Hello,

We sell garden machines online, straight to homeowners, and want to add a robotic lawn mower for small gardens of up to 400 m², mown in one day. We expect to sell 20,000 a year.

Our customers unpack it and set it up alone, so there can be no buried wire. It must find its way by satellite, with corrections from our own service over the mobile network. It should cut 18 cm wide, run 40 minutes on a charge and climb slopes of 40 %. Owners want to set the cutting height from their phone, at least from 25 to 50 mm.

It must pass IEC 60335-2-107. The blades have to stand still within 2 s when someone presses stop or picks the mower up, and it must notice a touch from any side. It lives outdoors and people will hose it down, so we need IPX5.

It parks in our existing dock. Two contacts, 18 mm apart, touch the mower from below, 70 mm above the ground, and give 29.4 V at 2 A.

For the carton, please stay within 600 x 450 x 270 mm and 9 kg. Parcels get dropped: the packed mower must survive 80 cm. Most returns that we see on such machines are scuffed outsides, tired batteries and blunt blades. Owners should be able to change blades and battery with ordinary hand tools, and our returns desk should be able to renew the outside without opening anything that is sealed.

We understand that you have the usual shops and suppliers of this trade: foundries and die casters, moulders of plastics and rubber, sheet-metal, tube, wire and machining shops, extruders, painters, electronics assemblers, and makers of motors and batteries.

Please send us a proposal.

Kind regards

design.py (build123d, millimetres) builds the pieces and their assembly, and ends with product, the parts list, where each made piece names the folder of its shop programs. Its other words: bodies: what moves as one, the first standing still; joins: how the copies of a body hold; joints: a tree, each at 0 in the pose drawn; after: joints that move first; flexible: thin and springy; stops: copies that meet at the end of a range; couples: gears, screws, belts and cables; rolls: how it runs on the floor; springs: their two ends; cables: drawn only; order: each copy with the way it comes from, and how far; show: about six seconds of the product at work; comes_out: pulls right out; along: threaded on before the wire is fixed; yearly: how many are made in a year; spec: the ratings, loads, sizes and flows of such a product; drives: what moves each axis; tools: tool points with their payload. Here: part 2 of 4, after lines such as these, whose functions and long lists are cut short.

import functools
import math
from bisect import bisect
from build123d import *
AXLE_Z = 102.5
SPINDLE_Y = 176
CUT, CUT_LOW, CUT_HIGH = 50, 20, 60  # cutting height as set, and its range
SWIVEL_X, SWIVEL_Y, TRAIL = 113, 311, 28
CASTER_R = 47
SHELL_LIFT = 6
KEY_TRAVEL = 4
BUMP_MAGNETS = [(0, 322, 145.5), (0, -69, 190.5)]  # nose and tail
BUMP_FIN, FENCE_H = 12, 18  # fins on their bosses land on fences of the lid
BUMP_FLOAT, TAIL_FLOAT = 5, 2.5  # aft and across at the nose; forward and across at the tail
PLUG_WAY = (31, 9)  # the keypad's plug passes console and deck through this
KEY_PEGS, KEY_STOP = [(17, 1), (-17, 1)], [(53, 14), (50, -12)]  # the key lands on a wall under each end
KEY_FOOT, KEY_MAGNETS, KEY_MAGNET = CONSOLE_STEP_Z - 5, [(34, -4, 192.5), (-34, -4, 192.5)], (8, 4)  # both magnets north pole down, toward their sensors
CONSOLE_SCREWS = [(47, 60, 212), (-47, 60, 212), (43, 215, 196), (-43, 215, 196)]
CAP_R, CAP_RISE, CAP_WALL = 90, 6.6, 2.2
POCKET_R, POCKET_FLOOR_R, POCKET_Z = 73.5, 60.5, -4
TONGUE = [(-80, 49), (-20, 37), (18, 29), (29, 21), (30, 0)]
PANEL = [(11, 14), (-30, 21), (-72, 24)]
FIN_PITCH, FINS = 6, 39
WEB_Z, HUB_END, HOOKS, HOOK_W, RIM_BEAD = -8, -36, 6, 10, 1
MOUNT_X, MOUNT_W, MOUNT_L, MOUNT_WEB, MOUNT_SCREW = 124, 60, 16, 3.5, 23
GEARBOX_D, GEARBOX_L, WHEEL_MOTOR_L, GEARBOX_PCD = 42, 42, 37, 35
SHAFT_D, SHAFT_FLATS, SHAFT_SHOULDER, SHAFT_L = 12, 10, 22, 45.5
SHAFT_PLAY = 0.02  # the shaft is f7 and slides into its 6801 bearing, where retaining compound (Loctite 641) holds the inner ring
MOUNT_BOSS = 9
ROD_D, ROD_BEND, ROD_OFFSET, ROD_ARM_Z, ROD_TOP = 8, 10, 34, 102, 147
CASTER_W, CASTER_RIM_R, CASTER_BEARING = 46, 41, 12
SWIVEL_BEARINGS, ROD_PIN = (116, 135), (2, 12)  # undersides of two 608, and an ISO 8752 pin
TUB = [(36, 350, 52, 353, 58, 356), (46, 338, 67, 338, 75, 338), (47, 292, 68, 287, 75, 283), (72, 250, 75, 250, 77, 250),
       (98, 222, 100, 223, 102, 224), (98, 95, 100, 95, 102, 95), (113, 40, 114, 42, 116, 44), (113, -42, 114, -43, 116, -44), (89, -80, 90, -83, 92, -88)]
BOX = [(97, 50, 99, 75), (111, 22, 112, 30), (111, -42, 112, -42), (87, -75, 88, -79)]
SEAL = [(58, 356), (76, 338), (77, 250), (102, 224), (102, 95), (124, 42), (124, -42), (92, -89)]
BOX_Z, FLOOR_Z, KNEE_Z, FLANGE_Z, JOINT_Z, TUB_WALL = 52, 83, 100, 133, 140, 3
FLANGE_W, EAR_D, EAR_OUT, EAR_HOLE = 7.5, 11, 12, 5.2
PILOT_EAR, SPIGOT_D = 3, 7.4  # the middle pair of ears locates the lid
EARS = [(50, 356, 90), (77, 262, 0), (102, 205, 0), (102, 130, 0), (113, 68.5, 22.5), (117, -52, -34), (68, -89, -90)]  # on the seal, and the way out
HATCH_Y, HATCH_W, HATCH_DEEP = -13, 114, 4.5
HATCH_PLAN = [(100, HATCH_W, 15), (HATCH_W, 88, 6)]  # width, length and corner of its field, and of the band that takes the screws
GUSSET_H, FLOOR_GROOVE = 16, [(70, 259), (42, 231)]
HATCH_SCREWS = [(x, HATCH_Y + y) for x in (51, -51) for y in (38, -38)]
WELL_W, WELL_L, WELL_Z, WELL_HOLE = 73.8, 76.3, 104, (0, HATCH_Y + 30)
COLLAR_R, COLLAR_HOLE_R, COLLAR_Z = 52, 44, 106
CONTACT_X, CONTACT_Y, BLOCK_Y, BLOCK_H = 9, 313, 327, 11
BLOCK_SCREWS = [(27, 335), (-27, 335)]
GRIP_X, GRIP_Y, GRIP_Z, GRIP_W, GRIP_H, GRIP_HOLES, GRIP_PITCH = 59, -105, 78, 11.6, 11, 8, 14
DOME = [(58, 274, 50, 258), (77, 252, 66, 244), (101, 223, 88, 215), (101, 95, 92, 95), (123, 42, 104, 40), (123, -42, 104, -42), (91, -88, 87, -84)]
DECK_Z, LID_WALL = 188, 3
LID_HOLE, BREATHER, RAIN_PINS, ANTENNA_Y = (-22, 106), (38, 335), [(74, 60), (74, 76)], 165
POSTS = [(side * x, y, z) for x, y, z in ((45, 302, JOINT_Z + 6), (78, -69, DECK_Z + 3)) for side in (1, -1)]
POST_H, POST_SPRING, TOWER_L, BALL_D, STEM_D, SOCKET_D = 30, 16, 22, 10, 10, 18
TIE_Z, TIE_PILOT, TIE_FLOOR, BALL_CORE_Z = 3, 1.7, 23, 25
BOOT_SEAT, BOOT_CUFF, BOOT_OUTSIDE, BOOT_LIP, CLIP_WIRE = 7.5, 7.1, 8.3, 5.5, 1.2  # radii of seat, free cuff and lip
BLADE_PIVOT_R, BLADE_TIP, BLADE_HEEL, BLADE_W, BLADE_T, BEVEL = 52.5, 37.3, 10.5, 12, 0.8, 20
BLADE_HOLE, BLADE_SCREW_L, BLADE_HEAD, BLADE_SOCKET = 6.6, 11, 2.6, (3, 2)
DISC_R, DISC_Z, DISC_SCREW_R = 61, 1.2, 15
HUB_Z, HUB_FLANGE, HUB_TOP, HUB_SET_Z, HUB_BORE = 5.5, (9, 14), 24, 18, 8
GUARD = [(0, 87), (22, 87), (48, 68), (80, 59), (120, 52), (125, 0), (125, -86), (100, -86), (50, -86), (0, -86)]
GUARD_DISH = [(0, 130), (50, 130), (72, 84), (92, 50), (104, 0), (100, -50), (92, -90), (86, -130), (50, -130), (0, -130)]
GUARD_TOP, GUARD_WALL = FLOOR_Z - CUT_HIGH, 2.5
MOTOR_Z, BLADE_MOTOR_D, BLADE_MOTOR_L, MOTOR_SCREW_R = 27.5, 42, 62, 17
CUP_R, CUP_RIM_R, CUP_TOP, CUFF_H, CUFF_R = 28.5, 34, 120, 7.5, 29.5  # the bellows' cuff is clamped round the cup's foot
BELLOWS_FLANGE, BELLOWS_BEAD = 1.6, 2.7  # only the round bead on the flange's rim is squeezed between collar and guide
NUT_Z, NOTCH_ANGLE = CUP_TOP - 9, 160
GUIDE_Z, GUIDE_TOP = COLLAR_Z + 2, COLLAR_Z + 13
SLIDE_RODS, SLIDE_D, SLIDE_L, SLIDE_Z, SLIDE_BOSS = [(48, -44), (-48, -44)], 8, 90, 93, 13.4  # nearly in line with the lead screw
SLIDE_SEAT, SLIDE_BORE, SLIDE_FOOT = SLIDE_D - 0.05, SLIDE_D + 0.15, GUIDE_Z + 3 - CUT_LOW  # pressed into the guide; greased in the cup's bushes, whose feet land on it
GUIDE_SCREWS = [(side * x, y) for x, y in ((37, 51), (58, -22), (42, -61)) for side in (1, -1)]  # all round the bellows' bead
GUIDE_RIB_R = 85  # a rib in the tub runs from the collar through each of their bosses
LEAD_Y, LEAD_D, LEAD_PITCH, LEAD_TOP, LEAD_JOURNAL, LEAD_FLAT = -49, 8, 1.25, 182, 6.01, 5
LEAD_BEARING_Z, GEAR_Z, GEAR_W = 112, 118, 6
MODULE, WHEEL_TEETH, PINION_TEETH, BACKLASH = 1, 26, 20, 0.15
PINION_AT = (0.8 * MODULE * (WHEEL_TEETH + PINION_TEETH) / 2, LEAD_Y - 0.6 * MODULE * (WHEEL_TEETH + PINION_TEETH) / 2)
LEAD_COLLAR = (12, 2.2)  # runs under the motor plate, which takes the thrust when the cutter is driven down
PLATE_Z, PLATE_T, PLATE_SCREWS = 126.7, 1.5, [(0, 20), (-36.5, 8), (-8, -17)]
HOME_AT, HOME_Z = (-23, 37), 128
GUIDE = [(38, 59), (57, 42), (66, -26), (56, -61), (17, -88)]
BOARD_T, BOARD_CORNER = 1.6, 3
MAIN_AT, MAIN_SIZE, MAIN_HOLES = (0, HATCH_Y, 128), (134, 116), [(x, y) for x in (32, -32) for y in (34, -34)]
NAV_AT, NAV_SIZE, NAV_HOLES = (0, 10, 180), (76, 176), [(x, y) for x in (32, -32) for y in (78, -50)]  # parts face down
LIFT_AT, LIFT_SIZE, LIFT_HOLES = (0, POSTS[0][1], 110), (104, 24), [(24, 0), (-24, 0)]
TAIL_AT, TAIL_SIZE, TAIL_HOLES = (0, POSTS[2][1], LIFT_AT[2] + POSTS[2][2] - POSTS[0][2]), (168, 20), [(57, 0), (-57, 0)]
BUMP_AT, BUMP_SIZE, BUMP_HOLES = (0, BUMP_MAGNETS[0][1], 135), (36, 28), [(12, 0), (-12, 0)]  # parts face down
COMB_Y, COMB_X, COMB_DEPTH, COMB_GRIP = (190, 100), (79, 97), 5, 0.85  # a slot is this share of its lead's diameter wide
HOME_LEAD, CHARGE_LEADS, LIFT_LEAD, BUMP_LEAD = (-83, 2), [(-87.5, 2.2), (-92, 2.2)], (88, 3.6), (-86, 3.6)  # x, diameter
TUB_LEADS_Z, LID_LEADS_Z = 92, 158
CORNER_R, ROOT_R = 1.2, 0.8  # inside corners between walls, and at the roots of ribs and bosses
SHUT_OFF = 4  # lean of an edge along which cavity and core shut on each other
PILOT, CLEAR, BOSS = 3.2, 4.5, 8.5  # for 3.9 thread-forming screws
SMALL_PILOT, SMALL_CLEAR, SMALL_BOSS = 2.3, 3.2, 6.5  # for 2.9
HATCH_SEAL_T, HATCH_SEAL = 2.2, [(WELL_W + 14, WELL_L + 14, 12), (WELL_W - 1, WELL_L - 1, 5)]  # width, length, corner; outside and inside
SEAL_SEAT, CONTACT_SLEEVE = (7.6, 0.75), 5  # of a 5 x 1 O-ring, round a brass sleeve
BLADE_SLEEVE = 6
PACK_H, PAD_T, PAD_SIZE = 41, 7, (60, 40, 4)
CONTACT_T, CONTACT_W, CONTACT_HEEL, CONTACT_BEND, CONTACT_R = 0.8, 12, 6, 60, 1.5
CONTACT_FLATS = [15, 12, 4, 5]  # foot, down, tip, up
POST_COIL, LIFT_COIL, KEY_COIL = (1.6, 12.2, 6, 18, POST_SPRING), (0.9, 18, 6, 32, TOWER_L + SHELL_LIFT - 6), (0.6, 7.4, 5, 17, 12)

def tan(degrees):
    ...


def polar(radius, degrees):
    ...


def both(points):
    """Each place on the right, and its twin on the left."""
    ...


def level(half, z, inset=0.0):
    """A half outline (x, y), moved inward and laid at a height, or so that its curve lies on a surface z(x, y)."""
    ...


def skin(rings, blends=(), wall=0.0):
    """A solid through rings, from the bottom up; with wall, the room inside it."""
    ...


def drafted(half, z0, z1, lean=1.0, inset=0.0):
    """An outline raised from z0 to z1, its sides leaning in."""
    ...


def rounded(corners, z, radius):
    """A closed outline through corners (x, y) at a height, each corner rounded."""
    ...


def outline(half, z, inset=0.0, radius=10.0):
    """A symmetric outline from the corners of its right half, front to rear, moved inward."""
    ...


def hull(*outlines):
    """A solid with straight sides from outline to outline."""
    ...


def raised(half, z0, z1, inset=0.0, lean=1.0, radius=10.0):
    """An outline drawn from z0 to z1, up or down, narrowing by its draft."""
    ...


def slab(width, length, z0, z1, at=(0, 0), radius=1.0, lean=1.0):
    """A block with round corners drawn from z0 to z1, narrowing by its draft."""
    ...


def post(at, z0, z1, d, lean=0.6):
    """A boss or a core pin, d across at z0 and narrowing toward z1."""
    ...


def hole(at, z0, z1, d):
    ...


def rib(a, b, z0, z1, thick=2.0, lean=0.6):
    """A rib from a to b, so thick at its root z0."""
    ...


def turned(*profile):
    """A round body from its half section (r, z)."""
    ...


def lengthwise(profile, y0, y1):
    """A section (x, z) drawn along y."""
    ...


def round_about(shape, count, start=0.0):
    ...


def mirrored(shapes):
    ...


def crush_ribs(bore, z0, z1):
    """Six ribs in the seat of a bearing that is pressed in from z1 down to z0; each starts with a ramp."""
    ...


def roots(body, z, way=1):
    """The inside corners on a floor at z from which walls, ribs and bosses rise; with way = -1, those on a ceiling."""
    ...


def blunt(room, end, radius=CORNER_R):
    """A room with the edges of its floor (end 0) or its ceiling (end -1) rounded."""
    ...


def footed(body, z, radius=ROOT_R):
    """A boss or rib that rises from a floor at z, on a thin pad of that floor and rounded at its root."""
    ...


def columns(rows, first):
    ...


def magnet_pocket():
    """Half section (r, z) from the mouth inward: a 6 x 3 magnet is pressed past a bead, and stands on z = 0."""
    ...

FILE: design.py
def dome(under=0.0):
    """The wheel cover's dome, or the room so far under it."""
    radius = (CAP_R ** 2 + CAP_RISE ** 2) / (2 * CAP_RISE)
    ball = Solid.make_sphere(radius - under, Plane((0, 0, CAP_RISE - radius), x_dir=(0, 0, -1), z_dir=(1, 0, 0)))
    rim = CAP_R - under
    return ball & (turned((0, 10), (rim, 10), (rim, -2.6), (rim + 8, -2.6), (rim + 8, -12), (0, -12)) if under > 1 else hole((0, 0), -10, 10, 2 * rim))


def pocket(grow=0.0):
    """The C-shaped recess round the tongue."""
    spread = (POCKET_R - POCKET_FLOOR_R) / (CAP_RISE * (1 - (POCKET_R / CAP_R) ** 2) - POCKET_Z)
    floor, radius = POCKET_Z - grow, POCKET_FLOOR_R + grow / 4
    half = [(y, x) for x, y in [(TONGUE[-1][0], 0), (TONGUE[-1][0], 10), *TONGUE[-2::-1]]] + [(48, -130), (20, -130), (0, -130)]
    tongue = skin([level(half, floor - 1, grow * 0.7 - 5), level(half, 9, grow * 1.1 + 1.5)]).rotate(Axis.Z, -90)
    return turned((0, floor), (radius, floor), (radius + spread * (8 - floor), 8), (0, 8)) - tongue


def hook_sides():
    """The wedge between a hook's sides, which lean toward its tip."""
    return rib((CAP_R - 6, 0), (CAP_R + 6, 0), 0, WEB_Z - 8, HOOK_W - 2 * WEB_Z * tan(SHUT_OFF), SHUT_OFF)


def cover_hook():
    catch = WEB_Z - 3.1
    hook = turned((CAP_R - 1.9, -1), (CAP_R - 0.02, -1), (CAP_R + 0.15, catch), (CAP_R + 1.05, catch), (CAP_R + 1.05, catch - 0.6), (CAP_R - 0.4, catch - 4), (CAP_R - 1.5, catch - 4))
    return hook & hook_sides()


def make_wheel_cover():
    fin = lengthwise([(26, POCKET_Z - 0.5), (26, POCKET_Z + 2.6), (POCKET_FLOOR_R - 1, POCKET_Z + 0.7), (POCKET_FLOOR_R - 1, POCKET_Z - 0.5)], -0.6, 0.6)
    fins = Compound([fin.rotate(Axis.Z, FIN_PITCH * (i - FINS // 2)) for i in range(FINS)])
    panel = lambda z, inset: outline([(y, x) for x, y in PANEL], z, inset, 7).rotate(Axis.Z, -90)
    with BuildPart() as cover:
        add(dome())
        room = (dome(CAP_WALL) - pocket(CAP_WALL)).solid()
        room = room.fillet(CORNER_R, [e for e in room.edges() if e.center().Z > 1])  # behind the tongue
        add([pocket() - fins, room], mode=Mode.SUBTRACT)
        groove = hull(panel(0, -0.7), panel(9, -2.2)) - hull(panel(0, 0.4), panel(9, 0.9))
        add(groove - dome(0.8), mode=Mode.SUBTRACT)
        add(round_about(cover_hook(), HOOKS))
    return cover.part


def mount_screws():
    return [(x, y) for x in (MOUNT_SCREW, -MOUNT_SCREW) for y in (MOUNT_SCREW, -MOUNT_SCREW)]


def gearbox_screws():
    return [polar(GEARBOX_PCD / 2, 90 * i) for i in range(4)]


def make_motor_mount():
    with BuildPart() as mount:
        add(slab(MOUNT_W, MOUNT_W, 0, MOUNT_L, radius=6) - slab(MOUNT_W - 5, MOUNT_W - 5, MOUNT_L, MOUNT_WEB, radius=4))
        add([post((0, 0), 1, MOUNT_L, 27.4), *(post(p, 1, MOUNT_BOSS + 3, 13.2) for p in mount_screws()),
             *round_about(rib((12.5, 0), (27.5, 0), 1, MOUNT_BOSS + 2), 4, 45), turned((21.15, 0), (22.85, 0), (22.85, -2.5), (22.4, -3), (21.15, -3))])
        fillet(roots(mount.part, MOUNT_WEB), CORNER_R)
        add([post(p, MOUNT_WEB, MOUNT_WEB + 2, 7.2, -1) for p in gearbox_screws()], mode=Mode.SUBTRACT)  # flat seats for the sealing washers
        # seats of a 6801 bearing and a 12 x 22 x 7 shaft seal; groove of a 48 x 2 O-ring
        add([turned((0, -1), (9.05, -1), (9.05, MOUNT_WEB), (10.46, MOUNT_WEB), (10.515, MOUNT_L - 7), (10.9, MOUNT_L - 7), (10.965, MOUNT_L - 0.6), (11.4, MOUNT_L), (0, MOUNT_L)),
             turned((23.8, 0), (26.6, 0), (26.6, 1.5), (23.8, 1.5)), *(hole(p, -1, MOUNT_WEB, 3.4) for p in gearbox_screws()),
             *(post(p, 0, MOUNT_BOSS, BOSS + 0.4) + hole(p, 0, MOUNT_BOSS + 3, CLEAR) for p in mount_screws())], mode=Mode.SUBTRACT)
        add(crush_ribs(21, MOUNT_WEB, MOUNT_L - 7))
    return mount.part


def make_wheel_gearbox():
    r = GEARBOX_D / 2
    with BuildPart() as gearbox:
        add(turned((6.05, 2), (9, 2), (9, 0), (r - 0.5, 0), (r, -0.5), (r, -9), (r - 0.6, -9), (r - 0.6, 7 - GEARBOX_L), (r, 7 - GEARBOX_L), (r, -GEARBOX_L),
                   (0, -GEARBOX_L), (0, -14), (8.05, -14), (8.05, -10), (6.05, -10)))
        add([hole(p, 0, -7, 3) for p in gearbox_screws()], mode=Mode.SUBTRACT)
    return gearbox.part


def make_wheel_motor():
    r, end = GEARBOX_D / 2, -GEARBOX_L - WHEEL_MOTOR_L
    with BuildPart() as motor:
        add(turned((0, -GEARBOX_L), (r - 0.3, -GEARBOX_L), (r - 0.3, end + 9), (r, end + 9), (r, end + 1.5), (r - 1.5, end), (0, end)))
    return motor.part


def make_wheel_shaft():
    r = (SHAFT_D - SHAFT_PLAY) / 2
    with BuildPart() as shaft:
        add(turned((0, -13.95), (8, -13.95), (8, -10.05), (r, -10.05), (r, SHAFT_L - 0.8), (5.2, SHAFT_L), (3, SHAFT_L), (3, SHAFT_L - 16), (0, SHAFT_L - 16)))
        with Locations((SHAFT_FLATS / 2 + 2, 0, SHAFT_SHOULDER), (-SHAFT_FLATS / 2 - 2, 0, SHAFT_SHOULDER)):
            Box(4, 14, 30, align=(Align.CENTER, Align.CENTER, Align.MIN), mode=Mode.SUBTRACT)
    return shaft.part


# ---------------------------------------------------------------- casters
def rod_path():
    """Down the swivel, out to the side, back and down, and in through the wheel; x and y from the swivel."""
    return [(0, 0, ROD_TOP), (0, 0, ROD_ARM_Z), (ROD_OFFSET, 0, ROD_ARM_Z), (ROD_OFFSET, -TRAIL, CASTER_R), (1 - CASTER_W / 2, -TRAIL, CASTER_R)]


def rod_pins():
    """One pin lies under the lower swivel bearing and carries the nose, one behind the wheel"""
    corner, axle = (Vector(p) for p in rod_path()[2:4])
    return [Location(Plane((0, 0, SWIVEL_BEARINGS[0] - ROD_PIN[0] / 2), x_dir=(0, 1, 0), z_dir=(1, 0, 0))),
            Location(Plane((CASTER_BEARING + 7 + ROD_PIN[0] / 2, -TRAIL, CASTER_R), x_dir=(1, 0, 0), z_dir=corner - axle))]


def make_rod_pin():
    with BuildPart() as pin:
        Cylinder(ROD_PIN[0] / 2, ROD_PIN[1])
        Cylinder(ROD_PIN[0] / 2 - 0.4, ROD_PIN[1], mode=Mode.SUBTRACT)
    return pin.part


def make_caster_rod():
    with BuildPart() as rod:
        with BuildLine():
            FilletPolyline(*rod_path(), radius=ROD_BEND)
        with BuildSketch(Plane.XY.offset(ROD_TOP)):
            Circle(ROD_D / 2)
        sweep()
        chamfer([e for f in rod.faces().filter_by(GeomType.PLANE) for e in f.edges()], 0.5)
        with Locations(*rod_pins()):
            Cylinder(ROD_PIN[0] / 2, 2 * ROD_D, mode=Mode.SUBTRACT)
    return rod.part


def make_caster_half():
    """Two of these are welded face to face inside the tyre; two pegs of each locate the other."""
    face, rim, seat = CASTER_W / 2 - 0.5, CASTER_RIM_R, CASTER_BEARING
    with BuildPart() as half:
        with BuildSketch(Plane.XZ):  # with the seat of a 608 bearing
            Polygon((9.2, 0), (11.5, 0), (11.7, seat - 2.5), (13.5, seat - 2.5), (13.6, seat + 5), (16, seat + 5), (16.1, face - 2.5), (rim - 4.1, face - 2.5),
                    (rim - 3.8, 0), (rim - 2, 0), (rim - 2, 1.5), (rim + 0.2, 1.5), (rim, face - 0.8), (rim - 0.8, face),
                    (14, face), (13.5, seat + 7.5), (11.5, seat + 7.5), (11.025, seat + 7), (10.955, seat), (9.35, seat), align=None)
        revolve(axis=Axis.Z)
        add([*round_about(rib((11.3, 0), (rim - 3, 0), face - 1.5, 1.5, 1.8) - hole((0, 0), seat - 1, face, 26) - hole((0, 0), seat + 6, face, 30), 4),
             *(post(polar(27, a), face - 1, 0, 8) for a in (135, 315)), *(post(polar(27, a), face - 1, -4, 4.4) for a in (45, 225)),
             *round_about(rib((rim - 3, 0), (rim - 0.2, 0), 0, 1.5, 6, 0), 4, 45)])  # teeth that key the tyre
        add([post(polar(27, a), 0, face - 2.5, 4.2) for a in (135, 315)], mode=Mode.SUBTRACT)
        add(crush_ribs(22, seat, seat + 7))
    return half.part


def make_caster_tyre():
    side, rim = CASTER_W / 2, CASTER_RIM_R
    with BuildPart() as tyre:
        with BuildSketch(Plane.XZ):
            with BuildLine():
                Polyline((rim + 1, side), (rim, side), (rim, 1.5), (rim - 1.9, 1.5), (rim - 1.9, -1.5), (rim, -1.5), (rim, -side), (rim + 1, -side))
                Bezier((rim + 1, -side), (CASTER_R - 2.4, -side), (CASTER_R - 1.7, 5 - side))
                ThreePointArc((CASTER_R - 1.7, 5 - side), (CASTER_R, 0), (CASTER_R - 1.7, side - 5))
                Bezier((CASTER_R - 1.7, side - 5), (CASTER_R - 2.4, side), (rim + 1, side))
            make_face()
        revolve(axis=Axis.Z)
        with PolarLocations(CASTER_R + 1.6, 14):
            Cylinder(2.8, CASTER_W, mode=Mode.SUBTRACT)
        add(round_about(rib((rim - 3, 0), (rim - 0.15, 0), -1.5, 1.5, 6.1, 0), 4, 45), mode=Mode.SUBTRACT)
    return tyre.part


# ---------------------------------------------------------------- chassis
def ears():
    """Where the chassis screws stand."""
    return both([(x + polar(EAR_OUT, way)[0], y + polar(EAR_OUT, way)[1]) for x, y, way in EARS])


def pilot_ears():
    return ears()[2 * PILOT_EAR:2 * PILOT_EAR + 2]


def ear_plates(z0, z1):
    ear = lambda way: slab(EAR_D + 1, EAR_D, z0, z1, (EAR_OUT - 0.5, 0), 0.5, 1) & (post((EAR_OUT, 0), z0, z1, EAR_D - 0.2, 1) + slab(EAR_OUT, 30, z0, z1, (EAR_OUT / 2, 0)))
    return mirrored([ear(way).solid().moved(Pos(x, y) * Rot(0, 0, way)) for x, y, way in EARS])


def ear_gussets():
    """A rib under the flange behind each chassis screw."""
    slope = lengthwise([(FLANGE_W - 1, FLANGE_Z), (-8, FLANGE_Z - GUSSET_H - 1), (FLANGE_W, FLANGE_Z - GUSSET_H - 1)], -3, 3)
    gusset = rib((-7, 0), (FLANGE_W - 1.5, 0), FLANGE_Z + 1, FLANGE_Z - GUSSET_H, 2.2) - slope
    return mirrored([gusset.moved(Pos(x, y) * Rot(0, 0, way)) for x, y, way in EARS])


def on_wheel_axis(side, x=MOUNT_X):
    """z outward along the rear axle, x forward."""
    return Location(Plane((side * x, 0, AXLE_Z), x_dir=(0, 1, 0), z_dir=(side, 0, 0)))


def at_spindle(point):
    return point[0], SPINDLE_Y + point[1]


def tub_bodies(wall=0.0):
    """The long tub, the deep rear box and the two motor bays."""
    top, bay = FLANGE_Z + 2 + 2 * bool(wall), [(MOUNT_X - 0.4, MOUNT_W / 2 + 1), (MOUNT_X - 0.4, -MOUNT_W / 2 - 1)]
    return [hull(*(outline(columns(TUB, c), z, wall, 12) for c, z in ((0, FLOOR_Z + wall), (2, KNEE_Z + wall / 2), (4, top)))),
            hull(*(outline(columns(BOX, c), z, inset, 12) for c, z, inset in ((0, BOX_Z + wall, wall + 2), (0, BOX_Z + wall * 0.8 + 2, wall), (2, FLOOR_Z + 2 + wall, wall)))),
            hull(outline(bay, AXLE_Z - MOUNT_W / 2 - 1 + wall, wall + 0.7, 6), outline(bay, top, wall, 6))]

def tub_room():
    """The room in the long tub, in two parts: a cove along its floor."""
    floor, knee, cove = FLOOR_Z + TUB_WALL, KNEE_Z + TUB_WALL / 2, 1.5 * CORNER_R

    def at(rise, inset):
        share = rise / (knee - floor)
        return outline([(x + (kx - x) * share, y + (ky - y) * share) for x, y, kx, ky, _, _ in TUB], floor + rise, TUB_WALL + inset, 12)

    return [Solid.make_loft([at(0, cove), at(cove / 4, cove / 4), at(cove, 0)]), hull(at(cove, 0), at(knee - floor, 0), outline(columns(TUB, 4), FLANGE_Z + 4, TUB_WALL, 12))]


def tub_pockets(grow=0.0):
    """What is moulded into the tub from below: hatch recess, battery well, and the collar round the cutting unit."""
    low = BOX_Z + 1.5 if grow == TUB_WALL else BOX_Z - 1
    return [*(slab(w + 2 * grow, l + 2 * grow, low, BOX_Z + HATCH_DEEP + grow, (0, HATCH_Y), r + grow) for w, l, r in HATCH_PLAN),
            slab(WELL_W + 2 * grow, WELL_L + 2 * grow, BOX_Z + 3, WELL_Z + grow, (0, HATCH_Y), 2 + grow, 0.8),
            post((0, SPINDLE_Y), FLOOR_Z + low - BOX_Z, COLLAR_Z - TUB_WALL + grow, 2 * (COLLAR_R + grow), 1)]


def main_holes():
    return [(x, y + MAIN_AT[1]) for x, y in MAIN_HOLES]


def caster_bracket():
    """The tower of a swivel's bearings, on an arm with two stays."""
    low, high = SWIVEL_BEARINGS
    tower = turned((0, low - 0.6), (13.5, low - 0.6), (13.75, FLANGE_Z), (13.75, FLANGE_Z + 3), (13.6, high + 7.6), (0, high + 7.6)).moved(Pos(SWIVEL_X, SWIVEL_Y))
    arm = hull(*(rounded([(SWIVEL_X + 3, SWIVEL_Y + 12), (73, SWIVEL_Y + 26), (73, SWIVEL_Y - 26), (SWIVEL_X + 3, SWIVEL_Y - 12)], z, 1) for z in (FLANGE_Z, FLANGE_Z + 3)))
    stays = [rib((SWIVEL_X - 4, SWIVEL_Y + 9 * s), (66, SWIVEL_Y + 20 * s), FLANGE_Z + 1, low + 3, 2.6) for s in (1, -1)]
    bracket = (tower + [arm, *stays]).solid()
    upright = [e for e in bracket.edges() if e.bounding_box().size.Z > 12 and SWIVEL_X - 14 < e.center().X < SWIVEL_X]
    return bracket.fillet(1, [*upright, *(e for e in roots(bracket, FLANGE_Z, -1) if e.length > 3)])


def combs(leads, root, z):
    """Two ribs on the side wall that the leads run along, with a slot for each; the leads lie at z."""
    side, way = math.copysign(1, leads[0][0]), math.copysign(1, z - root)
    tip = z + way * COMB_DEPTH

    def slot(x, d):
        half = COMB_GRIP * d / 2
        flank = [(half - 0.03, z - way * 0.6 * d), (half + 0.05, tip - way), (half + 0.6, tip)]
        return lengthwise([(x + w, h) for w, h in flank] + [(x - w, h) for w, h in flank[::-1]], min(COMB_Y) - 2, max(COMB_Y) + 2)

    return [(rib(*((side * x, y) for x in COMB_X), root, tip) - [slot(*lead) for lead in leads]).solid() for y in COMB_Y]


def make_lower_chassis():
    low, high = SWIVEL_BEARINGS
    swivel = Pos(SWIVEL_X, SWIVEL_Y)
    seats = turned((0, low - 0.6), (11.5, low - 0.6), (11.025, low), (10.955, low + 7), (9.6, low + 7), (9.4, high), (10.955, high), (11.025, high + 7), (11.5, high + 7.6), (0, high + 7.6))
    pad = [slab(MOUNT_W - 1, MOUNT_W - 1, -2.5, 0, radius=6), *(post(p, -0.5, MOUNT_BOSS, BOSS) for p in mount_screws())]
    bores = [hole((0, 0), -5, 1, GEARBOX_D + 4), *(post(p, MOUNT_BOSS, -2.2, PILOT + 0.1, 0.5) for p in mount_screws())]
    floor, (right, left), seat = FLOOR_Z + TUB_WALL - 1, pilot_ears(), SPIGOT_D + 0.3
    (long_tub, box, bays), (_, box_room, bay_room) = tub_bodies(), tub_bodies(TUB_WALL)
    with BuildPart() as tub:
        add([long_tub, raised(SEAL, FLANGE_Z, JOINT_Z, -FLANGE_W, 1, 12)])
        fillet(roots(tub.part, FLANGE_Z, -1), CORNER_R)
        add([box, bays, *grip_body()])
        fillet([e for e in tub.edges(Select.NEW) if e.bounding_box().size.Z > 12 and e.center().Z > FLOOR_Z and e.center().Y > GRIP_Y + GRIP_W], CORNER_R)  # up the bays and the grip's arms
        fillet([e for e in roots(tub.part, FLOOR_Z, -1) if e.center().Y > MOUNT_W / 2], 1)  # round the front of the box
        fillet(roots(tub.part, AXLE_Z - MOUNT_W / 2 - 1, -1), CORNER_R)  # under the bays
        add([*ear_plates(JOINT_Z - 4, JOINT_Z), *ear_gussets(), *mirrored([caster_bracket(), *(p.moved(on_wheel_axis(1)) for p in pad)])])
        groove = raised(SEAL, JOINT_Z, FLANGE_Z + 3, -5.3, 1, 12) - raised(SEAL, FLANGE_Z + 3, JOINT_Z, -0.3, 1, 12)
        box_room = box_room.fillet(2, [e for e in box_room.edges() if e.bounding_box().max.Z < BOX_Z + 6 and e.bounding_box().size.Z < 0.1])
        add([*tub_room(), box_room, blunt(bay_room, 0), raised(SEAL, JOINT_Z, FLANGE_Z + 3, 2, 1, 12), blunt(groove.solid(), 0, ROOT_R)], mode=Mode.SUBTRACT)
        add(tub_pockets(TUB_WALL))
        fillet([e for e in roots(tub.part, floor + 1) if e.is_closed], CORNER_R)  # round the collar
        fillet([*roots(tub.part, BOX_Z + TUB_WALL), *roots(tub.part, BOX_Z + HATCH_DEEP + TUB_WALL)], ROOT_R)  # round the hatch's recess and the battery well
        add([*(post(p, BOX_Z + 6, BOX_Z + 19, BOSS) for p in HATCH_SCREWS), *(post(p, floor, FLOOR_Z + 14, BOSS) for p in BLOCK_SCREWS),
             *(post(p, WELL_Z + 2, MAIN_AT[2], SMALL_BOSS + 0.4) for p in main_holes())])
        fillet([e for z in (floor + 1, BOX_Z + HATCH_DEEP + TUB_WALL, WELL_Z + TUB_WALL) for e in roots(tub.part, z) if e.is_closed], ROOT_R)
        add([footed(post(at_spindle(p), floor, GUIDE_Z, BOSS + 0.4), floor + 1, CORNER_R) for p in GUIDE_SCREWS])
        ways = [math.degrees(math.atan2(y, x)) for x, y in GUIDE_SCREWS]
        add([footed(rib(at_spindle(polar(COLLAR_R + TUB_WALL / 2, a)), at_spindle(polar(GUIDE_RIB_R, a)), floor, FLOOR_Z + 14, 2), floor + 1) for a in ways])
        add(combs([HOME_LEAD, *CHARGE_LEADS], floor, TUB_LEADS_Z) + combs([LIFT_LEAD], floor, TUB_LEADS_Z))
        add([*(blunt(room, -1) for room in tub_pockets()), hole((0, SPINDLE_Y), FLOOR_Z, COLLAR_Z + 1, 2 * COLLAR_HOLE_R), hole(WELL_HOLE, WELL_Z - 1, WELL_Z + 4, 16),
             *mirrored([seats.moved(swivel), *(b.moved(on_wheel_axis(1)) for b in bores), hole((CONTACT_X, CONTACT_Y), FLOOR_Z - 1, floor + 2, CONTACT_SLEEVE + 0.1),
                        hole((CONTACT_X, CONTACT_Y), FLOOR_Z, FLOOR_Z + SEAL_SEAT[1], SEAL_SEAT[0])]),
             rib(*FLOOR_GROOVE, FLOOR_Z - 1, FLOOR_Z + 0.6, 2, 10), blunt(grip_trough(), 0, ROOT_R), *(hole((GRIP_PITCH * (i - (GRIP_HOLES - 1) / 2), GRIP_Y), GRIP_Z, GRIP_Z + 4, 5) for i in range(GRIP_HOLES)),
             *(hole(p, JOINT_Z - 5, JOINT_Z + 1, EAR_HOLE) for p in ears()), hole(right, JOINT_Z - 1.5, JOINT_Z, seat),
             slab(seat + 1, seat, JOINT_Z, JOINT_Z - 1.5, left, seat / 2 - 0.05, 0),  # the lid's second spigot is free across the tub
             *(post(p, BOX_Z + HATCH_DEEP - 1, BOX_Z + 16.5, PILOT + 0.1, 0.5) for p in HATCH_SCREWS), *(post(p, FLOOR_Z - 1, FLOOR_Z + 11.5, PILOT + 0.1, 0.5) for p in BLOCK_SCREWS),
             *(post(at_spindle(p), GUIDE_Z, floor + 2, PILOT + 0.1, 0.5) for p in GUIDE_SCREWS),
             *(post(p, MAIN_AT[2], MAIN_AT[2] - 10, SMALL_PILOT + 0.1, 0.5) for p in main_holes()), *(post(p, WELL_Z - 1, MAIN_AT[2] - 12, 3.6) for p in main_holes())], mode=Mode.SUBTRACT)
        add(mirrored([r.moved(swivel) for r in crush_ribs(22, low + 7, low) + crush_ribs(22, high, high + 7)]))
    return tub.part


def lid_body(wall=0.0):
    return hull(outline(columns(DOME, 0), JOINT_Z + 1 - 2 * bool(wall), wall, 12), outline(columns(DOME, 2), DECK_Z - 3 - wall * 0.7, wall, 12),
                outline(columns(DOME, 2), DECK_Z - wall, wall + 3 - wall / 3, 12))


def hung_bosses():
    """Under the lid: place and foot of the short bosses of the navigation and bump boards, with the wall's underside."""
    return [(x, y + at[1], at[2], under) for at, holes, under in ((NAV_AT, NAV_HOLES, DECK_Z - LID_WALL), (BUMP_AT, BUMP_HOLES, JOINT_Z)) for x, y in holes]


def long_bosses():
    """The same for the two boards of lift switches; these are cored from above."""
    return [(x, y + at[1], at[2] + BOARD_T, under) for at, holes, under in ((LIFT_AT, LIFT_HOLES, JOINT_Z), (TAIL_AT, TAIL_HOLES, DECK_Z - LID_WALL)) for x, y in holes]


def fences():
    """What the shell's fins land on: a square at the nose, with a drain, and two buttressed walls at the tail."""
    (_, nose, _), (_, tail, _) = BUMP_MAGNETS
    base, side, x = JOINT_Z + LID_WALL - 1, 2 * (BUMP_FIN + BUMP_FLOAT), BUMP_FIN + TAIL_FLOAT + 1.2
    length, middle = side - BUMP_FLOAT + TAIL_FLOAT, nose - (BUMP_FLOAT - TAIL_FLOAT) / 2
    square = slab(side + 5.6, length + 5.6, base, base + FENCE_H, (0, middle), 4, 0.6) - slab(side, length, base + FENCE_H, base, (0, middle), 1.5, 0.6)
    drain = slab(4, 10, base + FENCE_H, base, (side / 2 - 4, middle + length / 2), 1, 0.6)
    walls = [rib((x, tail - 10), (x, tail + 10), DECK_Z - 1, DECK_Z + FENCE_H - 1, 2.8), *(rib((x, tail + y), (x + 12, tail + y), DECK_Z - 1, DECK_Z + FENCE_H - 2, 2.4) for y in (-5, 5))]
    return [square - drain, *mirrored(walls)]


def make_upper_chassis():
    under, flange, spigot = DECK_Z - LID_WALL, JOINT_Z + LID_WALL, SPIGOT_D / 2
    with BuildPart() as lid:
        add([lid_body(), raised(SEAL, JOINT_Z, flange, -FLANGE_W, 1, 12), *ear_plates(JOINT_Z, flange), *(post(p, flange - 1, JOINT_Z + 16, BOSS) for p in ears()),
             *(turned((0, -1.3), (spigot - 0.5, -1.3), (spigot, -0.8), (spigot, 0), (0, 0)).moved(Pos(*p, JOINT_Z)) for p in pilot_ears()),
             *(post(p, DECK_Z - 1, p[2], 16, 1) for p in CONSOLE_SCREWS), *(post(p, DECK_Z - 1, DECK_Z + 36, 4.6, 0.5) for p in KEY_PEGS),
             *mirrored([rib(*KEY_STOP, DECK_Z - 1, KEY_FOOT - KEY_TRAVEL, 2.6)]), *fences()])
        fillet(roots(lid.part, flange), 1)
        fillet(roots(lid.part, DECK_Z), ROOT_R)
        add([blunt(lid_body(LID_WALL), -1, 2), *(blunt(post(p, under - 1, p[2] - 3, 11, 1), -1, ROOT_R) for p in CONSOLE_SCREWS)], mode=Mode.SUBTRACT)
        add([*(turned((0, 0), (BOOT_SEAT, 0), (BOOT_SEAT, -4.5), (7.3, -TOWER_L), (0, -TOWER_L)).moved(Pos(p)) for p in POSTS),
             *(post(p, p[3] + 1, p[2], SMALL_BOSS) for p in hung_bosses()), *(post(p, p[3] + 1, p[2], SMALL_BOSS + 0.6) for p in long_bosses())])
        fillet([e for z in (JOINT_Z, under) for e in roots(lid.part, z, -1) if e.is_closed and abs(e.center().X) < 100], 0.5)  # inside the lift springs' seats; not at the spigots
        add([comb & lid_body(LID_WALL / 3) for comb in combs([BUMP_LEAD], under + 0.5, LID_LEADS_Z)])
        add([*(post(p, p[2] - TOWER_L, p[2] + 1, STEM_D + 0.45, 0.5) for p in POSTS), *(post(p, JOINT_Z - 2, JOINT_Z + 13.5, PILOT + 0.1, 0.5) for p in ears()),
             *(hole(p, p[2] - 4, p[2] + 1, CLEAR) for p in CONSOLE_SCREWS), *(post(p, p[2], p[3] + 2, SMALL_PILOT + 0.05, 0.5) for p in hung_bosses()),
             *(post(p, p[2], p[2] + 10.4, SMALL_PILOT + 0.1, 0.5) for p in long_bosses()), *(post(p, p[3] + LID_WALL + 1, p[2] + 12.4, 3.8) for p in long_bosses()),
             slab(*PLUG_WAY, under - 1, DECK_Z + 1, LID_HOLE, 2, 0), hole(BREATHER, JOINT_Z - 1, flange + 1, 12),
             *(hole(p, under - 1, DECK_Z, SMALL_CLEAR) for p in RAIN_PINS)], mode=Mode.SUBTRACT)
    return lid.part


def make_chassis_seal():
    with BuildPart() as seal:
        add(raised(SEAL, FLANGE_Z + 3, JOINT_Z + 1.4, -4.6, 0, 12) - raised(SEAL, FLANGE_Z, JOINT_Z + 2, -1, 0, 12))
    return seal.part


def make_hatch():
    """z from its outer face."""
    screws = [(x, y - HATCH_Y) for x, y in HATCH_SCREWS]
    with BuildPart() as hatch:
        add([*(slab(w - 0.8, l - 0.8, 0, 3, radius=r - 0.4) for w, l, r in HATCH_PLAN), *(post(p, 2, HATCH_DEEP, 7.6) for p in screws),
             slab(WELL_W - 1, WELL_L - 1, 2, 6, radius=5) - slab(WELL_W - 5, WELL_L - 5, 6, 2, radius=3),
             *(rib((1 - WELL_W / 2, y), (WELL_W / 2 - 1, y), 2, 6) for y in (-22, 0, 22))])
        add([hole(p, 1.2, 5, CLEAR) + post(p, 0, 1.2, 9, 15) for p in screws], mode=Mode.SUBTRACT)
        add(slab(3, 7, 0, 1.5, (HATCH_W / 2 - 4, 20), 1.4), mode=Mode.SUBTRACT)  # slot to lever it out
    return hatch.part


def make_hatch_seal():
    with BuildPart() as seal:
        with BuildSketch():
            RectangleRounded(*HATCH_SEAL[0])
            RectangleRounded(*HATCH_SEAL[1], mode=Mode.SUBTRACT)
        extrude(amount=HATCH_SEAL_T)
    return seal.part


def make_battery_pad():
    with BuildPart() as pad:
        with BuildSketch():
            RectangleRounded(*PAD_SIZE)
        extrude(amount=PAD_T)
    return pad.part


def make_battery():
    """Seven 18650 cells, four and three, under their protection board, in a sleeve."""
    with BuildPart() as pack:
        with BuildSketch(Plane.YZ):
            with Locations(*((18.5 * (i - 1.5), 9.5) for i in range(4)), *((18.5 * (i - 1), 25.5) for i in range(3))):
                Circle(9.5)
            with Locations((0, PACK_H - 17.5)):
                Rectangle(48, 35)
        extrude(amount=36, both=True)
    return pack.part


def grip_body():
    """A trough on two arms, which are ribs of the rear wall."""
    back, top, flange = GRIP_Y - GRIP_W / 2, GRIP_Z + GRIP_H, SEAL[-1][1] - FLANGE_W
    arm = lambda *levels: hull(*(Wire.make_polygon([(GRIP_X - 1.8 + side * (1.2 + (z - GRIP_Z) * tan(0.6)), y, z) for side, y in ((-1, -77), (1, -77), (1, rear), (-1, rear))])
                                 for z, rear in levels))
    arms = [arm((GRIP_Z, back + 1.5), (top, back + 1.3)), arm((top, GRIP_Y + GRIP_W / 2), (FLANGE_Z, flange))]
    return [*mirrored(arms), slab(2 * GRIP_X, GRIP_W, top, GRIP_Z, (0, GRIP_Y))]


def grip_trough():
    return slab(2 * GRIP_X - 7, GRIP_W - 5, GRIP_Z + GRIP_H, GRIP_Z + 3, (0, GRIP_Y))


def make_contact_block():
    low = FLOOR_Z - BLOCK_H
    with BuildPart() as block:
        add(slab(70, 46, FLOOR_Z, low, (0, BLOCK_Y), 4, 2) - slab(65, 41, FLOOR_Z, low + 2.5, (0, BLOCK_Y), 2, 2))
        add([*(post(p, low + 1, FLOOR_Z, 13.4) for p in BLOCK_SCREWS), rib((0, BLOCK_Y - 21), (0, BLOCK_Y + 21), low + 1, FLOOR_Z, 2)])
        add([*(post(p, low, FLOOR_Z - 3.5, 8.6) + hole(p, low, FLOOR_Z, CLEAR) for p in BLOCK_SCREWS), slab(32, 10, low, low + 0.8, (0, BLOCK_Y - 13)),
             *(slab(14.4, 19, low - 1, low + 3, (s * CONTACT_X, CONTACT_Y + 21), 1, 0) for s in (1, -1)),
             *(hole((s * 27, BLOCK_Y - 6), low - 1, low + 3, 3.5) for s in (1, -1))], mode=Mode.SUBTRACT)
    return block.part


def make_contact():
    """A brass strip along x that bows down from its foot; the screw hole is the origin."""
    with BuildPart() as contact:
        with BuildLine() as line:
            edge = Line((-CONTACT_HEEL, -CONTACT_T / 2), (CONTACT_FLATS[0] - CONTACT_HEEL, -CONTACT_T / 2))
            for flat, way in zip(CONTACT_FLATS[1:], (-1, 1, 1)):
                arc = JernArc(edge @ 1, edge % 1, CONTACT_R + CONTACT_T / 2, way * CONTACT_BEND)
                edge = Line(arc @ 1, arc @ 1 + (arc % 1) * flat)
        with BuildSketch(Plane.YZ.offset(-CONTACT_HEEL)), Locations((0, -CONTACT_T / 2)):
            Rectangle(CONTACT_W, CONTACT_T)
        sweep(path=line.wire().rotate(Axis.X, 90))
        Cylinder(SMALL_CLEAR / 2, 4, mode=Mode.SUBTRACT)
    return contact.part


# ---------------------------------------------------------------- shell posts; z from the tower's top
def make_plunger():
    stop = -TOWER_L - SHELL_LIFT
    with BuildPart() as plunger:
        with BuildSketch(Plane.XZ):  # the spigot centres the post spring; the tie's sleeve rocks in the flared hole
            Polygon((2.5, 5), (4.1, 5), (4.5, 4.3), (4.5, 0), (STEM_D / 2 - 0.26, 0), (STEM_D / 2, stop), (10, stop), (10, stop - 2.5), (4.6, stop - 2.5),
                    (4.3, stop - 3.2), *((r, stop - 2.5 + z) for r, z in magnet_pocket()), (2.35, TIE_Z), (1.65, TIE_Z), align=None)
        revolve(axis=Axis.Z)
        Box(30, 18.4, 100, mode=Mode.INTERSECT)  # flats to hold it by
    return plunger.part


def make_ball_head():
    """A web between its two cores keeps water out of the post."""
    seat = POST_SPRING
    with BuildPart() as head:
        add(turned((0, seat - 5), (4.1, seat - 5), (4.5, seat - 4.3), (4.5, seat), (BOOT_SEAT, seat + 0.08), (BOOT_SEAT, seat + 2.5), (4.2, seat + 3), (3.5, seat + 4.5), (3.5, POST_H), (0, POST_H)))
        with Locations((0, 0, POST_H)):
            Sphere(BALL_D / 2)
        add([post((0, 0), seat - 5, TIE_FLOOR, TIE_PILOT + 0.1, 0.5), post((0, 0), POST_H + BALL_D / 2, BALL_CORE_Z, 3.6)], mode=Mode.SUBTRACT)
        with Locations((4, 0, seat + 6.5), (-4, 0, seat + 6.5)):  # flats to hold it by while the tie screw is tightened
            Box(2, 8, 4, mode=Mode.SUBTRACT)
    return head.part


def make_socket():
    """Snaps into the shell and over the ball, whose centre is the origin."""
    r = SOCKET_D / 2
    with BuildPart() as socket:
        add(turned((6.5, -7), (r + 2, -7), (r + 2, -5), (r, -5), (r, 2), (r + 1.3, 2), (r + 1.3, 3), (r - 0.5, 5), (2.5, 5), (2.5, 0), (4.1, 0), (4.1, -3.5)))
        Sphere(BALL_D / 2, mode=Mode.SUBTRACT)
    return socket.part


def folded(z0, z1, folds, inner, outer, wall):
    """The two sides (r, z) of a bellows wall that starts and ends on its inner radius."""
    step = (z1 - z0) / (2 * folds)
    across = wall * math.hypot(step, outer - inner) / (outer - inner) / 2
    outside, inside = [], []
    for i in range(folds):
        z = z0 + step * (2 * i + 1)
        outside += [(inner + wall, z - step + 0.2), (outer, z - across - 0.2), (outer, z + across + 0.2), (inner + wall, z + step - 0.2)]
        inside += [(inner, z - step + across + 0.2), (outer - wall, z - 0.2), (outer - wall, z + 0.2), (inner, z + step - across - 0.2)]
    return outside, inside[::-1]


def boot_sides():
    """Its cuffs are stretched over the tower and the ball head's collar. A clip holds the lower one, and a lip on the collar the upper."""
    outside, inside = folded(1, POST_SPRING - 1, 3, 7.4, 14, 1.08)
    collar = POST_SPRING + 2.5
    lip = [(BOOT_LIP, collar + 1.3), (BOOT_LIP, collar + 0.35), (BOOT_CUFF, collar + 0.1)]
    return [(BOOT_OUTSIDE, -3), *outside, (BOOT_OUTSIDE, collar + 1.3)], [*lip, (BOOT_CUFF, POST_SPRING), *inside, (BOOT_CUFF, 0), (BOOT_CUFF, -3)]


def make_boot():
    outside, inside = boot_sides()
    with BuildPart() as boot:
        with BuildSketch(Plane.XZ):
            Polygon(*outside, *inside, align=None)
        revolve(axis=Axis.Z)
    return boot.part


def make_boot_clip():
    """An open ring of spring wire, drawn 0.1 into the cuff."""
    with BuildPart() as clip:
        with BuildSketch(Plane.XZ), Locations((BOOT_OUTSIDE + CLIP_WIRE / 2 - 0.1, 0)):
            Circle(CLIP_WIRE / 2)
        revolve(axis=Axis.Z, revolution_arc=345)
    return clip.part


def coil(wire, outside, coils, free, fitted):
    with BuildPart() as spring:
        with BuildSketch():
            Circle(outside / 2)
            Circle(outside / 2 - wire, mode=Mode.SUBTRACT)
        extrude(amount=fitted)
    return spring.part


def make_post_spring():
    return coil(*POST_COIL)


def make_lift_spring():
    return coil(*LIFT_COIL)


def make_key_spring():
    return coil(*KEY_COIL)


# ---------------------------------------------------------------- cutting unit; z from the underside of the blades
def make_blade():
    width = BLADE_T / tan(BEVEL)
    with BuildPart() as blade:
        with BuildSketch(), Locations(((BLADE_TIP - BLADE_HEEL) / 2, 0)):
            Rectangle(BLADE_TIP + BLADE_HEEL, BLADE_W)
        extrude(amount=BLADE_T)
        with BuildSketch(Plane.YZ):  # both long edges cut
            Polygon((BLADE_W / 2, 0), (BLADE_W / 2 - width, BLADE_T), (width - BLADE_W / 2, BLADE_T), (-BLADE_W / 2, 0), align=None)
        extrude(amount=50, both=True, mode=Mode.INTERSECT)
        Cylinder(BLADE_HOLE / 2, 4, mode=Mode.SUBTRACT)
    return blade.part


def blade_screw_profile(thread_d):
    """From the head down to the tip; the blade lies on z = 0."""
    shoulder = BLADE_HOLE / 2 - 0.15
    return [(0, BLADE_HEAD), (4.2, BLADE_HEAD), (5, 1.4), (5, 0), (shoulder, 0), (shoulder, -DISC_Z), (thread_d / 2, -DISC_Z),
            (thread_d / 2, 0.5 - BLADE_SCREW_L), (thread_d / 2 - 0.5, -BLADE_SCREW_L), (0, -BLADE_SCREW_L)]


def make_blade_screw():
    """M4 with a shoulder, on which the blade swings."""
    with BuildPart() as screw:
        with BuildSketch(Plane.XZ):
            Polygon(*blade_screw_profile(4), align=None)
        revolve(axis=Axis.Z)
        with BuildSketch(Plane.XY.offset(BLADE_HEAD)):
            RegularPolygon(BLADE_SOCKET[0] / 2, 6, major_radius=False)
        extrude(amount=-BLADE_SOCKET[1], mode=Mode.SUBTRACT)
    return screw.part


def disc_screws():
    return [polar(DISC_SCREW_R, 90 * i) for i in range(4)]


def make_disc():
    seat, plate = HUB_FLANGE[0], DISC_Z + 3
    with BuildPart() as disc:
        with BuildSketch(Plane.XZ):
            Polygon((7.55, seat - 3), (23, seat - 3), (30, DISC_Z), (DISC_R - 0.7, DISC_Z), (DISC_R - 0.05, DISC_Z + 0.6), (DISC_R, DISC_Z + 1.6), (DISC_R - 0.1, seat - 1), (DISC_R - 2.2, seat - 1),
                    (DISC_R - 2.4, plate), (31, plate), (24, seat), (7.55, seat), align=None)
        revolve(axis=Axis.Z)
        add([*round_about(post((BLADE_PIVOT_R, 0), plate - 1, seat - 1.5, 13.6), 4), *round_about(rib((25.5, 0), (DISC_R - 1, 0), plate - 0.5, seat - 1.5), 4, 45)])
        with BuildSketch(Plane.XY.offset(plate)), PolarLocations(BLADE_PIVOT_R, 4):  # pockets that grip M4 lock nuts while a blade is changed
            RegularPolygon(3.46, 6, major_radius=False, rotation=30)
        extrude(amount=5, mode=Mode.SUBTRACT)
        with PolarLocations(BLADE_PIVOT_R, 4), Locations((0, 0, plate)):  # a steel sleeve takes each blade screw's clamping force
            Cylinder(BLADE_SLEEVE / 2 - 0.04, 8, mode=Mode.SUBTRACT)
        add([hole(p, 0, seat, CLEAR) for p in disc_screws()], mode=Mode.SUBTRACT)
    return disc.part


def hub_profile():
    """Outside (r, z), from the spigot up."""
    low, high = HUB_FLANGE
    return [(7, HUB_Z), (7.5, HUB_Z + 0.5), (7.5, low), (19.5, low), (20, low + 0.5), (20, high - 0.5), (19.5, high), (8, high), (8, HUB_TOP - 0.5), (7.5, HUB_TOP)]


def make_hub():
    with BuildPart() as hub:
        with BuildSketch(Plane.XZ):
            Polygon(*hub_profile(), (HUB_BORE / 2 + 0.4, HUB_TOP), (HUB_BORE / 2, HUB_TOP - 0.4), (HUB_BORE / 2, HUB_Z), align=None)
        revolve(axis=Axis.Z)
        add([hole(p, HUB_FLANGE[0], HUB_FLANGE[1], 4) for p in disc_screws()], mode=Mode.SUBTRACT)
        add(hole((0, 0), 0, 9, 4).moved(Pos(0, 0, HUB_SET_Z) * Rot(0, 0, 45) * Rot(0, 90, 0)), mode=Mode.SUBTRACT)
    return hub.part


def motor_screws(first):
    """Three of the blade motor's six holes: from 30 degrees they hold the motor, from 90 the guard."""
    return [polar(MOTOR_SCREW_R, first + 120 * i) for i in range(3)]


def guard_body(wall=0.0):
    return skin([level(GUARD_DISH, z, inset) for z, inset in ((3 - bool(wall), wall * 0.9), (GUARD_TOP - 5 - wall * 0.4, 6 + wall), (GUARD_TOP - wall, 13 + wall * 0.4))], (3,))


def make_guard():
    with BuildPart() as guard:
        add(guard_body() - guard_body(GUARD_WALL))
        add(drafted(GUARD, 0, GUARD_TOP + 1, -1), mode=Mode.INTERSECT)
        add([hole((0, 0), 0, GUARD_TOP, 19), *(hole(p, 0, GUARD_TOP, CLEAR) for p in motor_screws(90))], mode=Mode.SUBTRACT)
    return guard.part


def nut_slot():
    """An ISO 4032 M8 nut is pushed in from the rear, between a floor and a roof."""
    flat, corner = 6.46, 7.5
    section = [(0, corner), (-flat, corner / 2), (-flat, -corner / 2), (-flat - 0.5, -40), (flat + 0.5, -40), (flat, -corner / 2), (flat, corner / 2)]
    return Solid.extrude(Face(Wire.make_polygon([(x, LEAD_Y + y, NUT_Z) for x, y in section])), (0, 0, 7))


def lead_notch():
    """The motor's lead leaves the cup here."""
    return rib(polar(CUP_R - 5, NOTCH_ANGLE), polar(CUP_R + 8, NOTCH_ANGLE), CUP_TOP - 3, CUP_TOP, 7, 0)

def make_motor_cup():
    foot, flange, (x, y) = CUP_R - 0.9, CUP_TOP - 3, SLIDE_RODS[0]
    with BuildPart() as cup:
        add(turned((0, GUARD_TOP), (foot - 0.8, GUARD_TOP), (foot, GUARD_TOP + 0.8), (CUP_R, flange), (CUP_RIM_R, flange), (CUP_RIM_R, CUP_TOP), (0, CUP_TOP)))
        # A yoke carries the two slide bushes and the nut; its bushes land on the guide at the lowest cut
        add([raised([(CUP_R, 6), (x + 16, y - 6.5)], CUP_TOP, flange, radius=6), post((0, LEAD_Y), CUP_TOP, NUT_Z - 2, 20),
             *(post(p, CUP_TOP, SLIDE_FOOT, SLIDE_BOSS + 0.6) for p in SLIDE_RODS),
             *mirrored([rib(polar(CUP_R - 2, a), (x + aside, y + aside), flange + 1, CUP_TOP - 20, 2.6) for a, aside in ((-3, 2.5), (-60, -2.5))]),
             *(rib((s * 6, -26), (s * 6, LEAD_Y + 6), flange + 1, CUP_TOP - 9) for s in (1, -1)),
             rib((HOME_AT[0] * 0.7, HOME_AT[1] * 0.7), HOME_AT, flange, CUP_TOP, 9, 0)])
        fillet(roots(cup.part, flange, -1), CORNER_R)
        add(hole(HOME_AT, flange - 1.2, CUP_TOP, 11))
        # The bore's taper squeezes the O-ring as this is pushed down round the motor
        add([turned((0, GUARD_TOP), (11.05, GUARD_TOP), (11.05, MOTOR_Z), (foot - 2.5, MOTOR_Z), (CUP_R - 2.4, CUP_TOP - 2.5), (CUP_R - 1.5, CUP_TOP), (0, CUP_TOP)),
             nut_slot(), lead_notch(), *(hole(p, SLIDE_FOOT, CUP_TOP, SLIDE_BORE) + post(p, SLIDE_FOOT, SLIDE_FOOT + 1, SLIDE_BORE + 1.6, 45) for p in SLIDE_RODS)], mode=Mode.SUBTRACT)
        fillet(roots(cup.part, MOTOR_Z), CORNER_R)
        add([hole((0, LEAD_Y), NUT_Z - 2, CUP_TOP, LEAD_D + 1), hole(HOME_AT, flange, CUP_TOP, 6.1), *(hole(p, GUARD_TOP, MOTOR_Z, CLEAR) for p in motor_screws(90)),
             *(turned((0, 0), (4.6, 0), (4.6, 0.15), (CLEAR / 2, 2.5), (CLEAR / 2, 5), (0, 5)).moved(Pos(*p, GUARD_TOP)) for p in motor_screws(30))], mode=Mode.SUBTRACT)
    return cup.part


def make_blade_motor():
    r, top = BLADE_MOTOR_D / 2, MOTOR_Z + BLADE_MOTOR_L
    with BuildPart() as motor:
        add(turned((5.05, MOTOR_Z - 2), (11, MOTOR_Z - 2), (11, MOTOR_Z), (r, MOTOR_Z), (r, MOTOR_Z + 9), (r - 0.4, MOTOR_Z + 10.5), (r - 0.4, top - 12), (r, top - 11),
                   (r, top - 4), (r - 1.5, top), (0, top), (0, top - 6), (5.05, top - 6), (5.05, top - 14), (12.05, top - 14), (12.05, MOTOR_Z + 12), (5.05, MOTOR_Z + 12)))
        add([hole(p, MOTOR_Z, MOTOR_Z + 9, 4) for p in motor_screws(30) + motor_screws(90)], mode=Mode.SUBTRACT)
    return motor.part


def make_blade_rotor():
    top, end = MOTOR_Z + BLADE_MOTOR_L, HUB_Z + 0.5
    with BuildPart() as rotor:
        add(turned((0, end + 11), (2, end + 11), (2, end), (3.6, end), (3.99, end + 0.4), (3.99, HUB_TOP), (5, HUB_TOP), (5, MOTOR_Z + 12.05), (12, MOTOR_Z + 12.05),
                   (12, top - 14.05), (5, top - 14.05), (5, top - 6.5), (0, top - 6.5)))
        add(rib(polar(3.5, 45), polar(5, 45), HUB_SET_Z - 3, HUB_SET_Z + 3, 8, 0), mode=Mode.SUBTRACT)
    return rotor.part


def bellows_sides():
    """As it stands at the set height; z from the ground. Its cuff is stretched over the cup's foot, and its flange lies between collar and guide."""
    low, high, bore = CUT + GUARD_TOP + 0.5, (COLLAR_Z + GUIDE_Z - BELLOWS_FLANGE) / 2, CUP_R - 1.2
    cuff = low + CUFF_H
    outside, inside = folded(cuff + 1.5, COLLAR_Z - 0.5, 4, 32, 42.5, 1.2)
    return ([(CUFF_R, low), (CUFF_R, cuff), (33.2, cuff), *outside, (33.2, high), (COLLAR_R, high), (COLLAR_R, high + BELLOWS_FLANGE)],
            [(32, high + BELLOWS_FLANGE), *inside, (32, cuff + 1.4), (bore, cuff + 1.4), (bore, low)])


def make_bellows():
    outside, inside = bellows_sides()
    with BuildPart() as bellows:
        with BuildSketch(Plane.XZ):
            Polygon(*outside, *inside, align=None)
            with Locations((COLLAR_R, (COLLAR_Z + GUIDE_Z) / 2)):
                Circle(BELLOWS_BEAD / 2)
        revolve(axis=Axis.Z)
    return bellows.part


def make_bellows_clamp():
    """A stepless band with its ear pinched shut, drawn 0.2 into the cuff."""
    r = CUFF_R - 0.2
    with BuildPart() as clamp:
        add([make_ring(2 * r, 2 * r + 1, 5), rib((r + 0.3, 0), (r + 2.6, 0), 0, 5, 7, 0)])
    return clamp.part


# ---------------------------------------------------------------- height drive; x and y from the spindle, z from the ground
def plate_screws():
    return [(PINION_AT[0] + x, PINION_AT[1] + y) for x, y in PLATE_SCREWS]


def make_guide():
    """It carries the slide rods and the drive. Three lugs centre it on the tub's collar; its ring stands clear of the cup, and takes knocks."""
    base, bore, pilot = GUIDE_Z + 3, CUP_R + 0.5, COLLAR_R + TUB_WALL - 0.1
    home = (HOME_AT[0] - 11, HOME_AT[1])
    lug = turned((pilot, GUIDE_Z), (pilot + 0.05, GUIDE_Z - 4), (pilot + 0.8, GUIDE_Z - 5), (pilot + 2.3, GUIDE_Z - 5), (pilot + 2.4, GUIDE_Z)) & rib((50, 0), (60, 0), GUIDE_Z, GUIDE_Z - 6, 12)
    r = SLIDE_SEAT / 2  # a rod lands on the drill's cone
    rod_seat = turned((0, base), (r + 0.45, base), (r, base - 0.45), (r, SLIDE_Z + 0.27), (2.5, SLIDE_Z - 0.6), (2.5, SLIDE_Z - 3), (0, SLIDE_Z - 3))
    with BuildPart() as guide:
        add([raised(GUIDE, GUIDE_Z, base, radius=8), post((0, 0), GUIDE_Z + 1, GUIDE_TOP, 2 * bore + 6), post((0, LEAD_Y), GUIDE_Z + 1, LEAD_BEARING_Z + 5, 20),
             *(post(p, GUIDE_Z + 1, PLATE_Z, SMALL_BOSS + 0.4) for p in plate_screws()), post(home, GUIDE_Z + 1, HOME_Z, SMALL_BOSS + 0.4),
             post(PINION_AT, GUIDE_Z + 1, GEAR_Z - 1.4, 8.6) - post(PINION_AT, GEAR_Z - 1.4, base, 5),  # keeps the pinion on its shaft
             *(rib(polar(bore + 1, a), polar(50, a), GUIDE_Z + 1, base + 6) for a in (0, 60, 90, 120, 180)), *(lug.rotate(Axis.Z, a) for a in (-5, 90, 185)),
             *(post(p, GUIDE_Z, SLIDE_Z - 2.5, SLIDE_BOSS + 0.4) for p in SLIDE_RODS)])
        fillet(roots(guide.part, base), CORNER_R)
        fillet([e for e in roots(guide.part, GUIDE_Z, -1) if e.is_closed], CORNER_R)  # not at the lugs, which fit the collar
        add([turned((0, GUIDE_Z), (bore, GUIDE_Z), (bore + 0.1, GUIDE_TOP - 0.8), (bore + 0.8, GUIDE_TOP), (0, GUIDE_TOP)),
             *(rod_seat.moved(Pos(*p)) for p in SLIDE_RODS)], mode=Mode.SUBTRACT)
        seat = turned((0, base), (6, base), (6, LEAD_BEARING_Z), (7.46, LEAD_BEARING_Z), (7.49, LEAD_BEARING_Z + 4.5), (7.9, LEAD_BEARING_Z + 5), (0, LEAD_BEARING_Z + 5))  # 696 bearing
        add([seat.moved(Pos(0, LEAD_Y)), *(hole(p, GUIDE_Z, base, CLEAR) for p in GUIDE_SCREWS), *(post(p, PLATE_Z, base, SMALL_PILOT + 0.1, 0.5) for p in plate_screws()),
             post(home, HOME_Z, base, SMALL_PILOT + 0.1, 0.5)], mode=Mode.SUBTRACT)
    return guide.part


def teeth(count):
    """The outline of an involute spur gear, 20 degrees, with a tooth on +x."""
    pitch = MODULE * count / 2
    base, root, tip = pitch * math.cos(math.radians(20)), pitch - 1.25 * MODULE, pitch + MODULE
    involute = lambda r: math.sqrt(max((r / base) ** 2 - 1, 0)) - math.acos(min(base / r, 1))
    half = lambda r: math.degrees((math.pi * MODULE - BACKLASH) / (4 * pitch) + involute(pitch) - involute(r))
    radii = [root + (tip - root) * k / 5 for k in range(6)]
    edges = []
    for i in range(count):
        at, step = 360 * i / count, 360 / count
        edges += [Edge.make_spline([polar(r, at - half(r)) for r in radii]), Edge.make_line(polar(tip, at - half(tip)), polar(tip, at + half(tip))),
                  Edge.make_spline([polar(r, at + half(r)) for r in radii[::-1]]), Edge.make_line(polar(root, at + half(root)), polar(root, at + step - half(root)))]
    return Face(Wire(edges))


def gear(count, bore, flat, nose):
    """A cored gear on a D-shaft; the nose of its hub is its spacer."""
    hub = bore / 2 + 2
    with BuildPart() as wheel:
        extrude(teeth(count), GEAR_W, (0, 0, 1))
        add(hole((0, 0), -nose, 0, bore + 2.4))
        add(turned((hub, GEAR_W - 3), (MODULE * count / 2 - 3.4, GEAR_W - 3), (MODULE * count / 2 - 3.3, GEAR_W), (hub - 0.1, GEAR_W)), mode=Mode.SUBTRACT)
        add(hole((0, 0), -nose, GEAR_W, bore) - rib((flat - bore / 2, 0), (bore, 0), -5, 10, 8, 0), mode=Mode.SUBTRACT)
    return wheel.part


def make_height_wheel():
    return gear(WHEEL_TEETH, LEAD_JOURNAL + 0.09, LEAD_FLAT + 0.09, GEAR_Z - LEAD_BEARING_Z - 5)


def make_height_pinion():
    return gear(PINION_TEETH, 3.94, 3.44, 1)


def make_lead_screw():
    """M8, with a thrust collar, a flat for the gear and a journal for a 696 bearing."""
    shoulder, journal = GEAR_Z + GEAR_W, LEAD_JOURNAL / 2
    with BuildPart() as screw:
        with BuildSketch(Plane.XZ):
            Polygon((0, LEAD_BEARING_Z), (journal - 0.4, LEAD_BEARING_Z), (journal, LEAD_BEARING_Z + 0.4), (journal, shoulder), (LEAD_COLLAR[0] / 2, shoulder),
                    (LEAD_COLLAR[0] / 2, shoulder + LEAD_COLLAR[1]), (LEAD_D / 2, shoulder + LEAD_COLLAR[1]),
                    (LEAD_D / 2, LEAD_TOP - 0.8), (LEAD_D / 2 - 0.8, LEAD_TOP), (0, LEAD_TOP), align=None)
        revolve(axis=Axis.Z)
        add(rib((LEAD_FLAT - journal, 0), (LEAD_D, 0), LEAD_BEARING_Z, shoulder, 9, 0), mode=Mode.SUBTRACT)
    return screw.part


def height_motor_screws():
    return [polar(8.5, a) for a in (45, 225)]
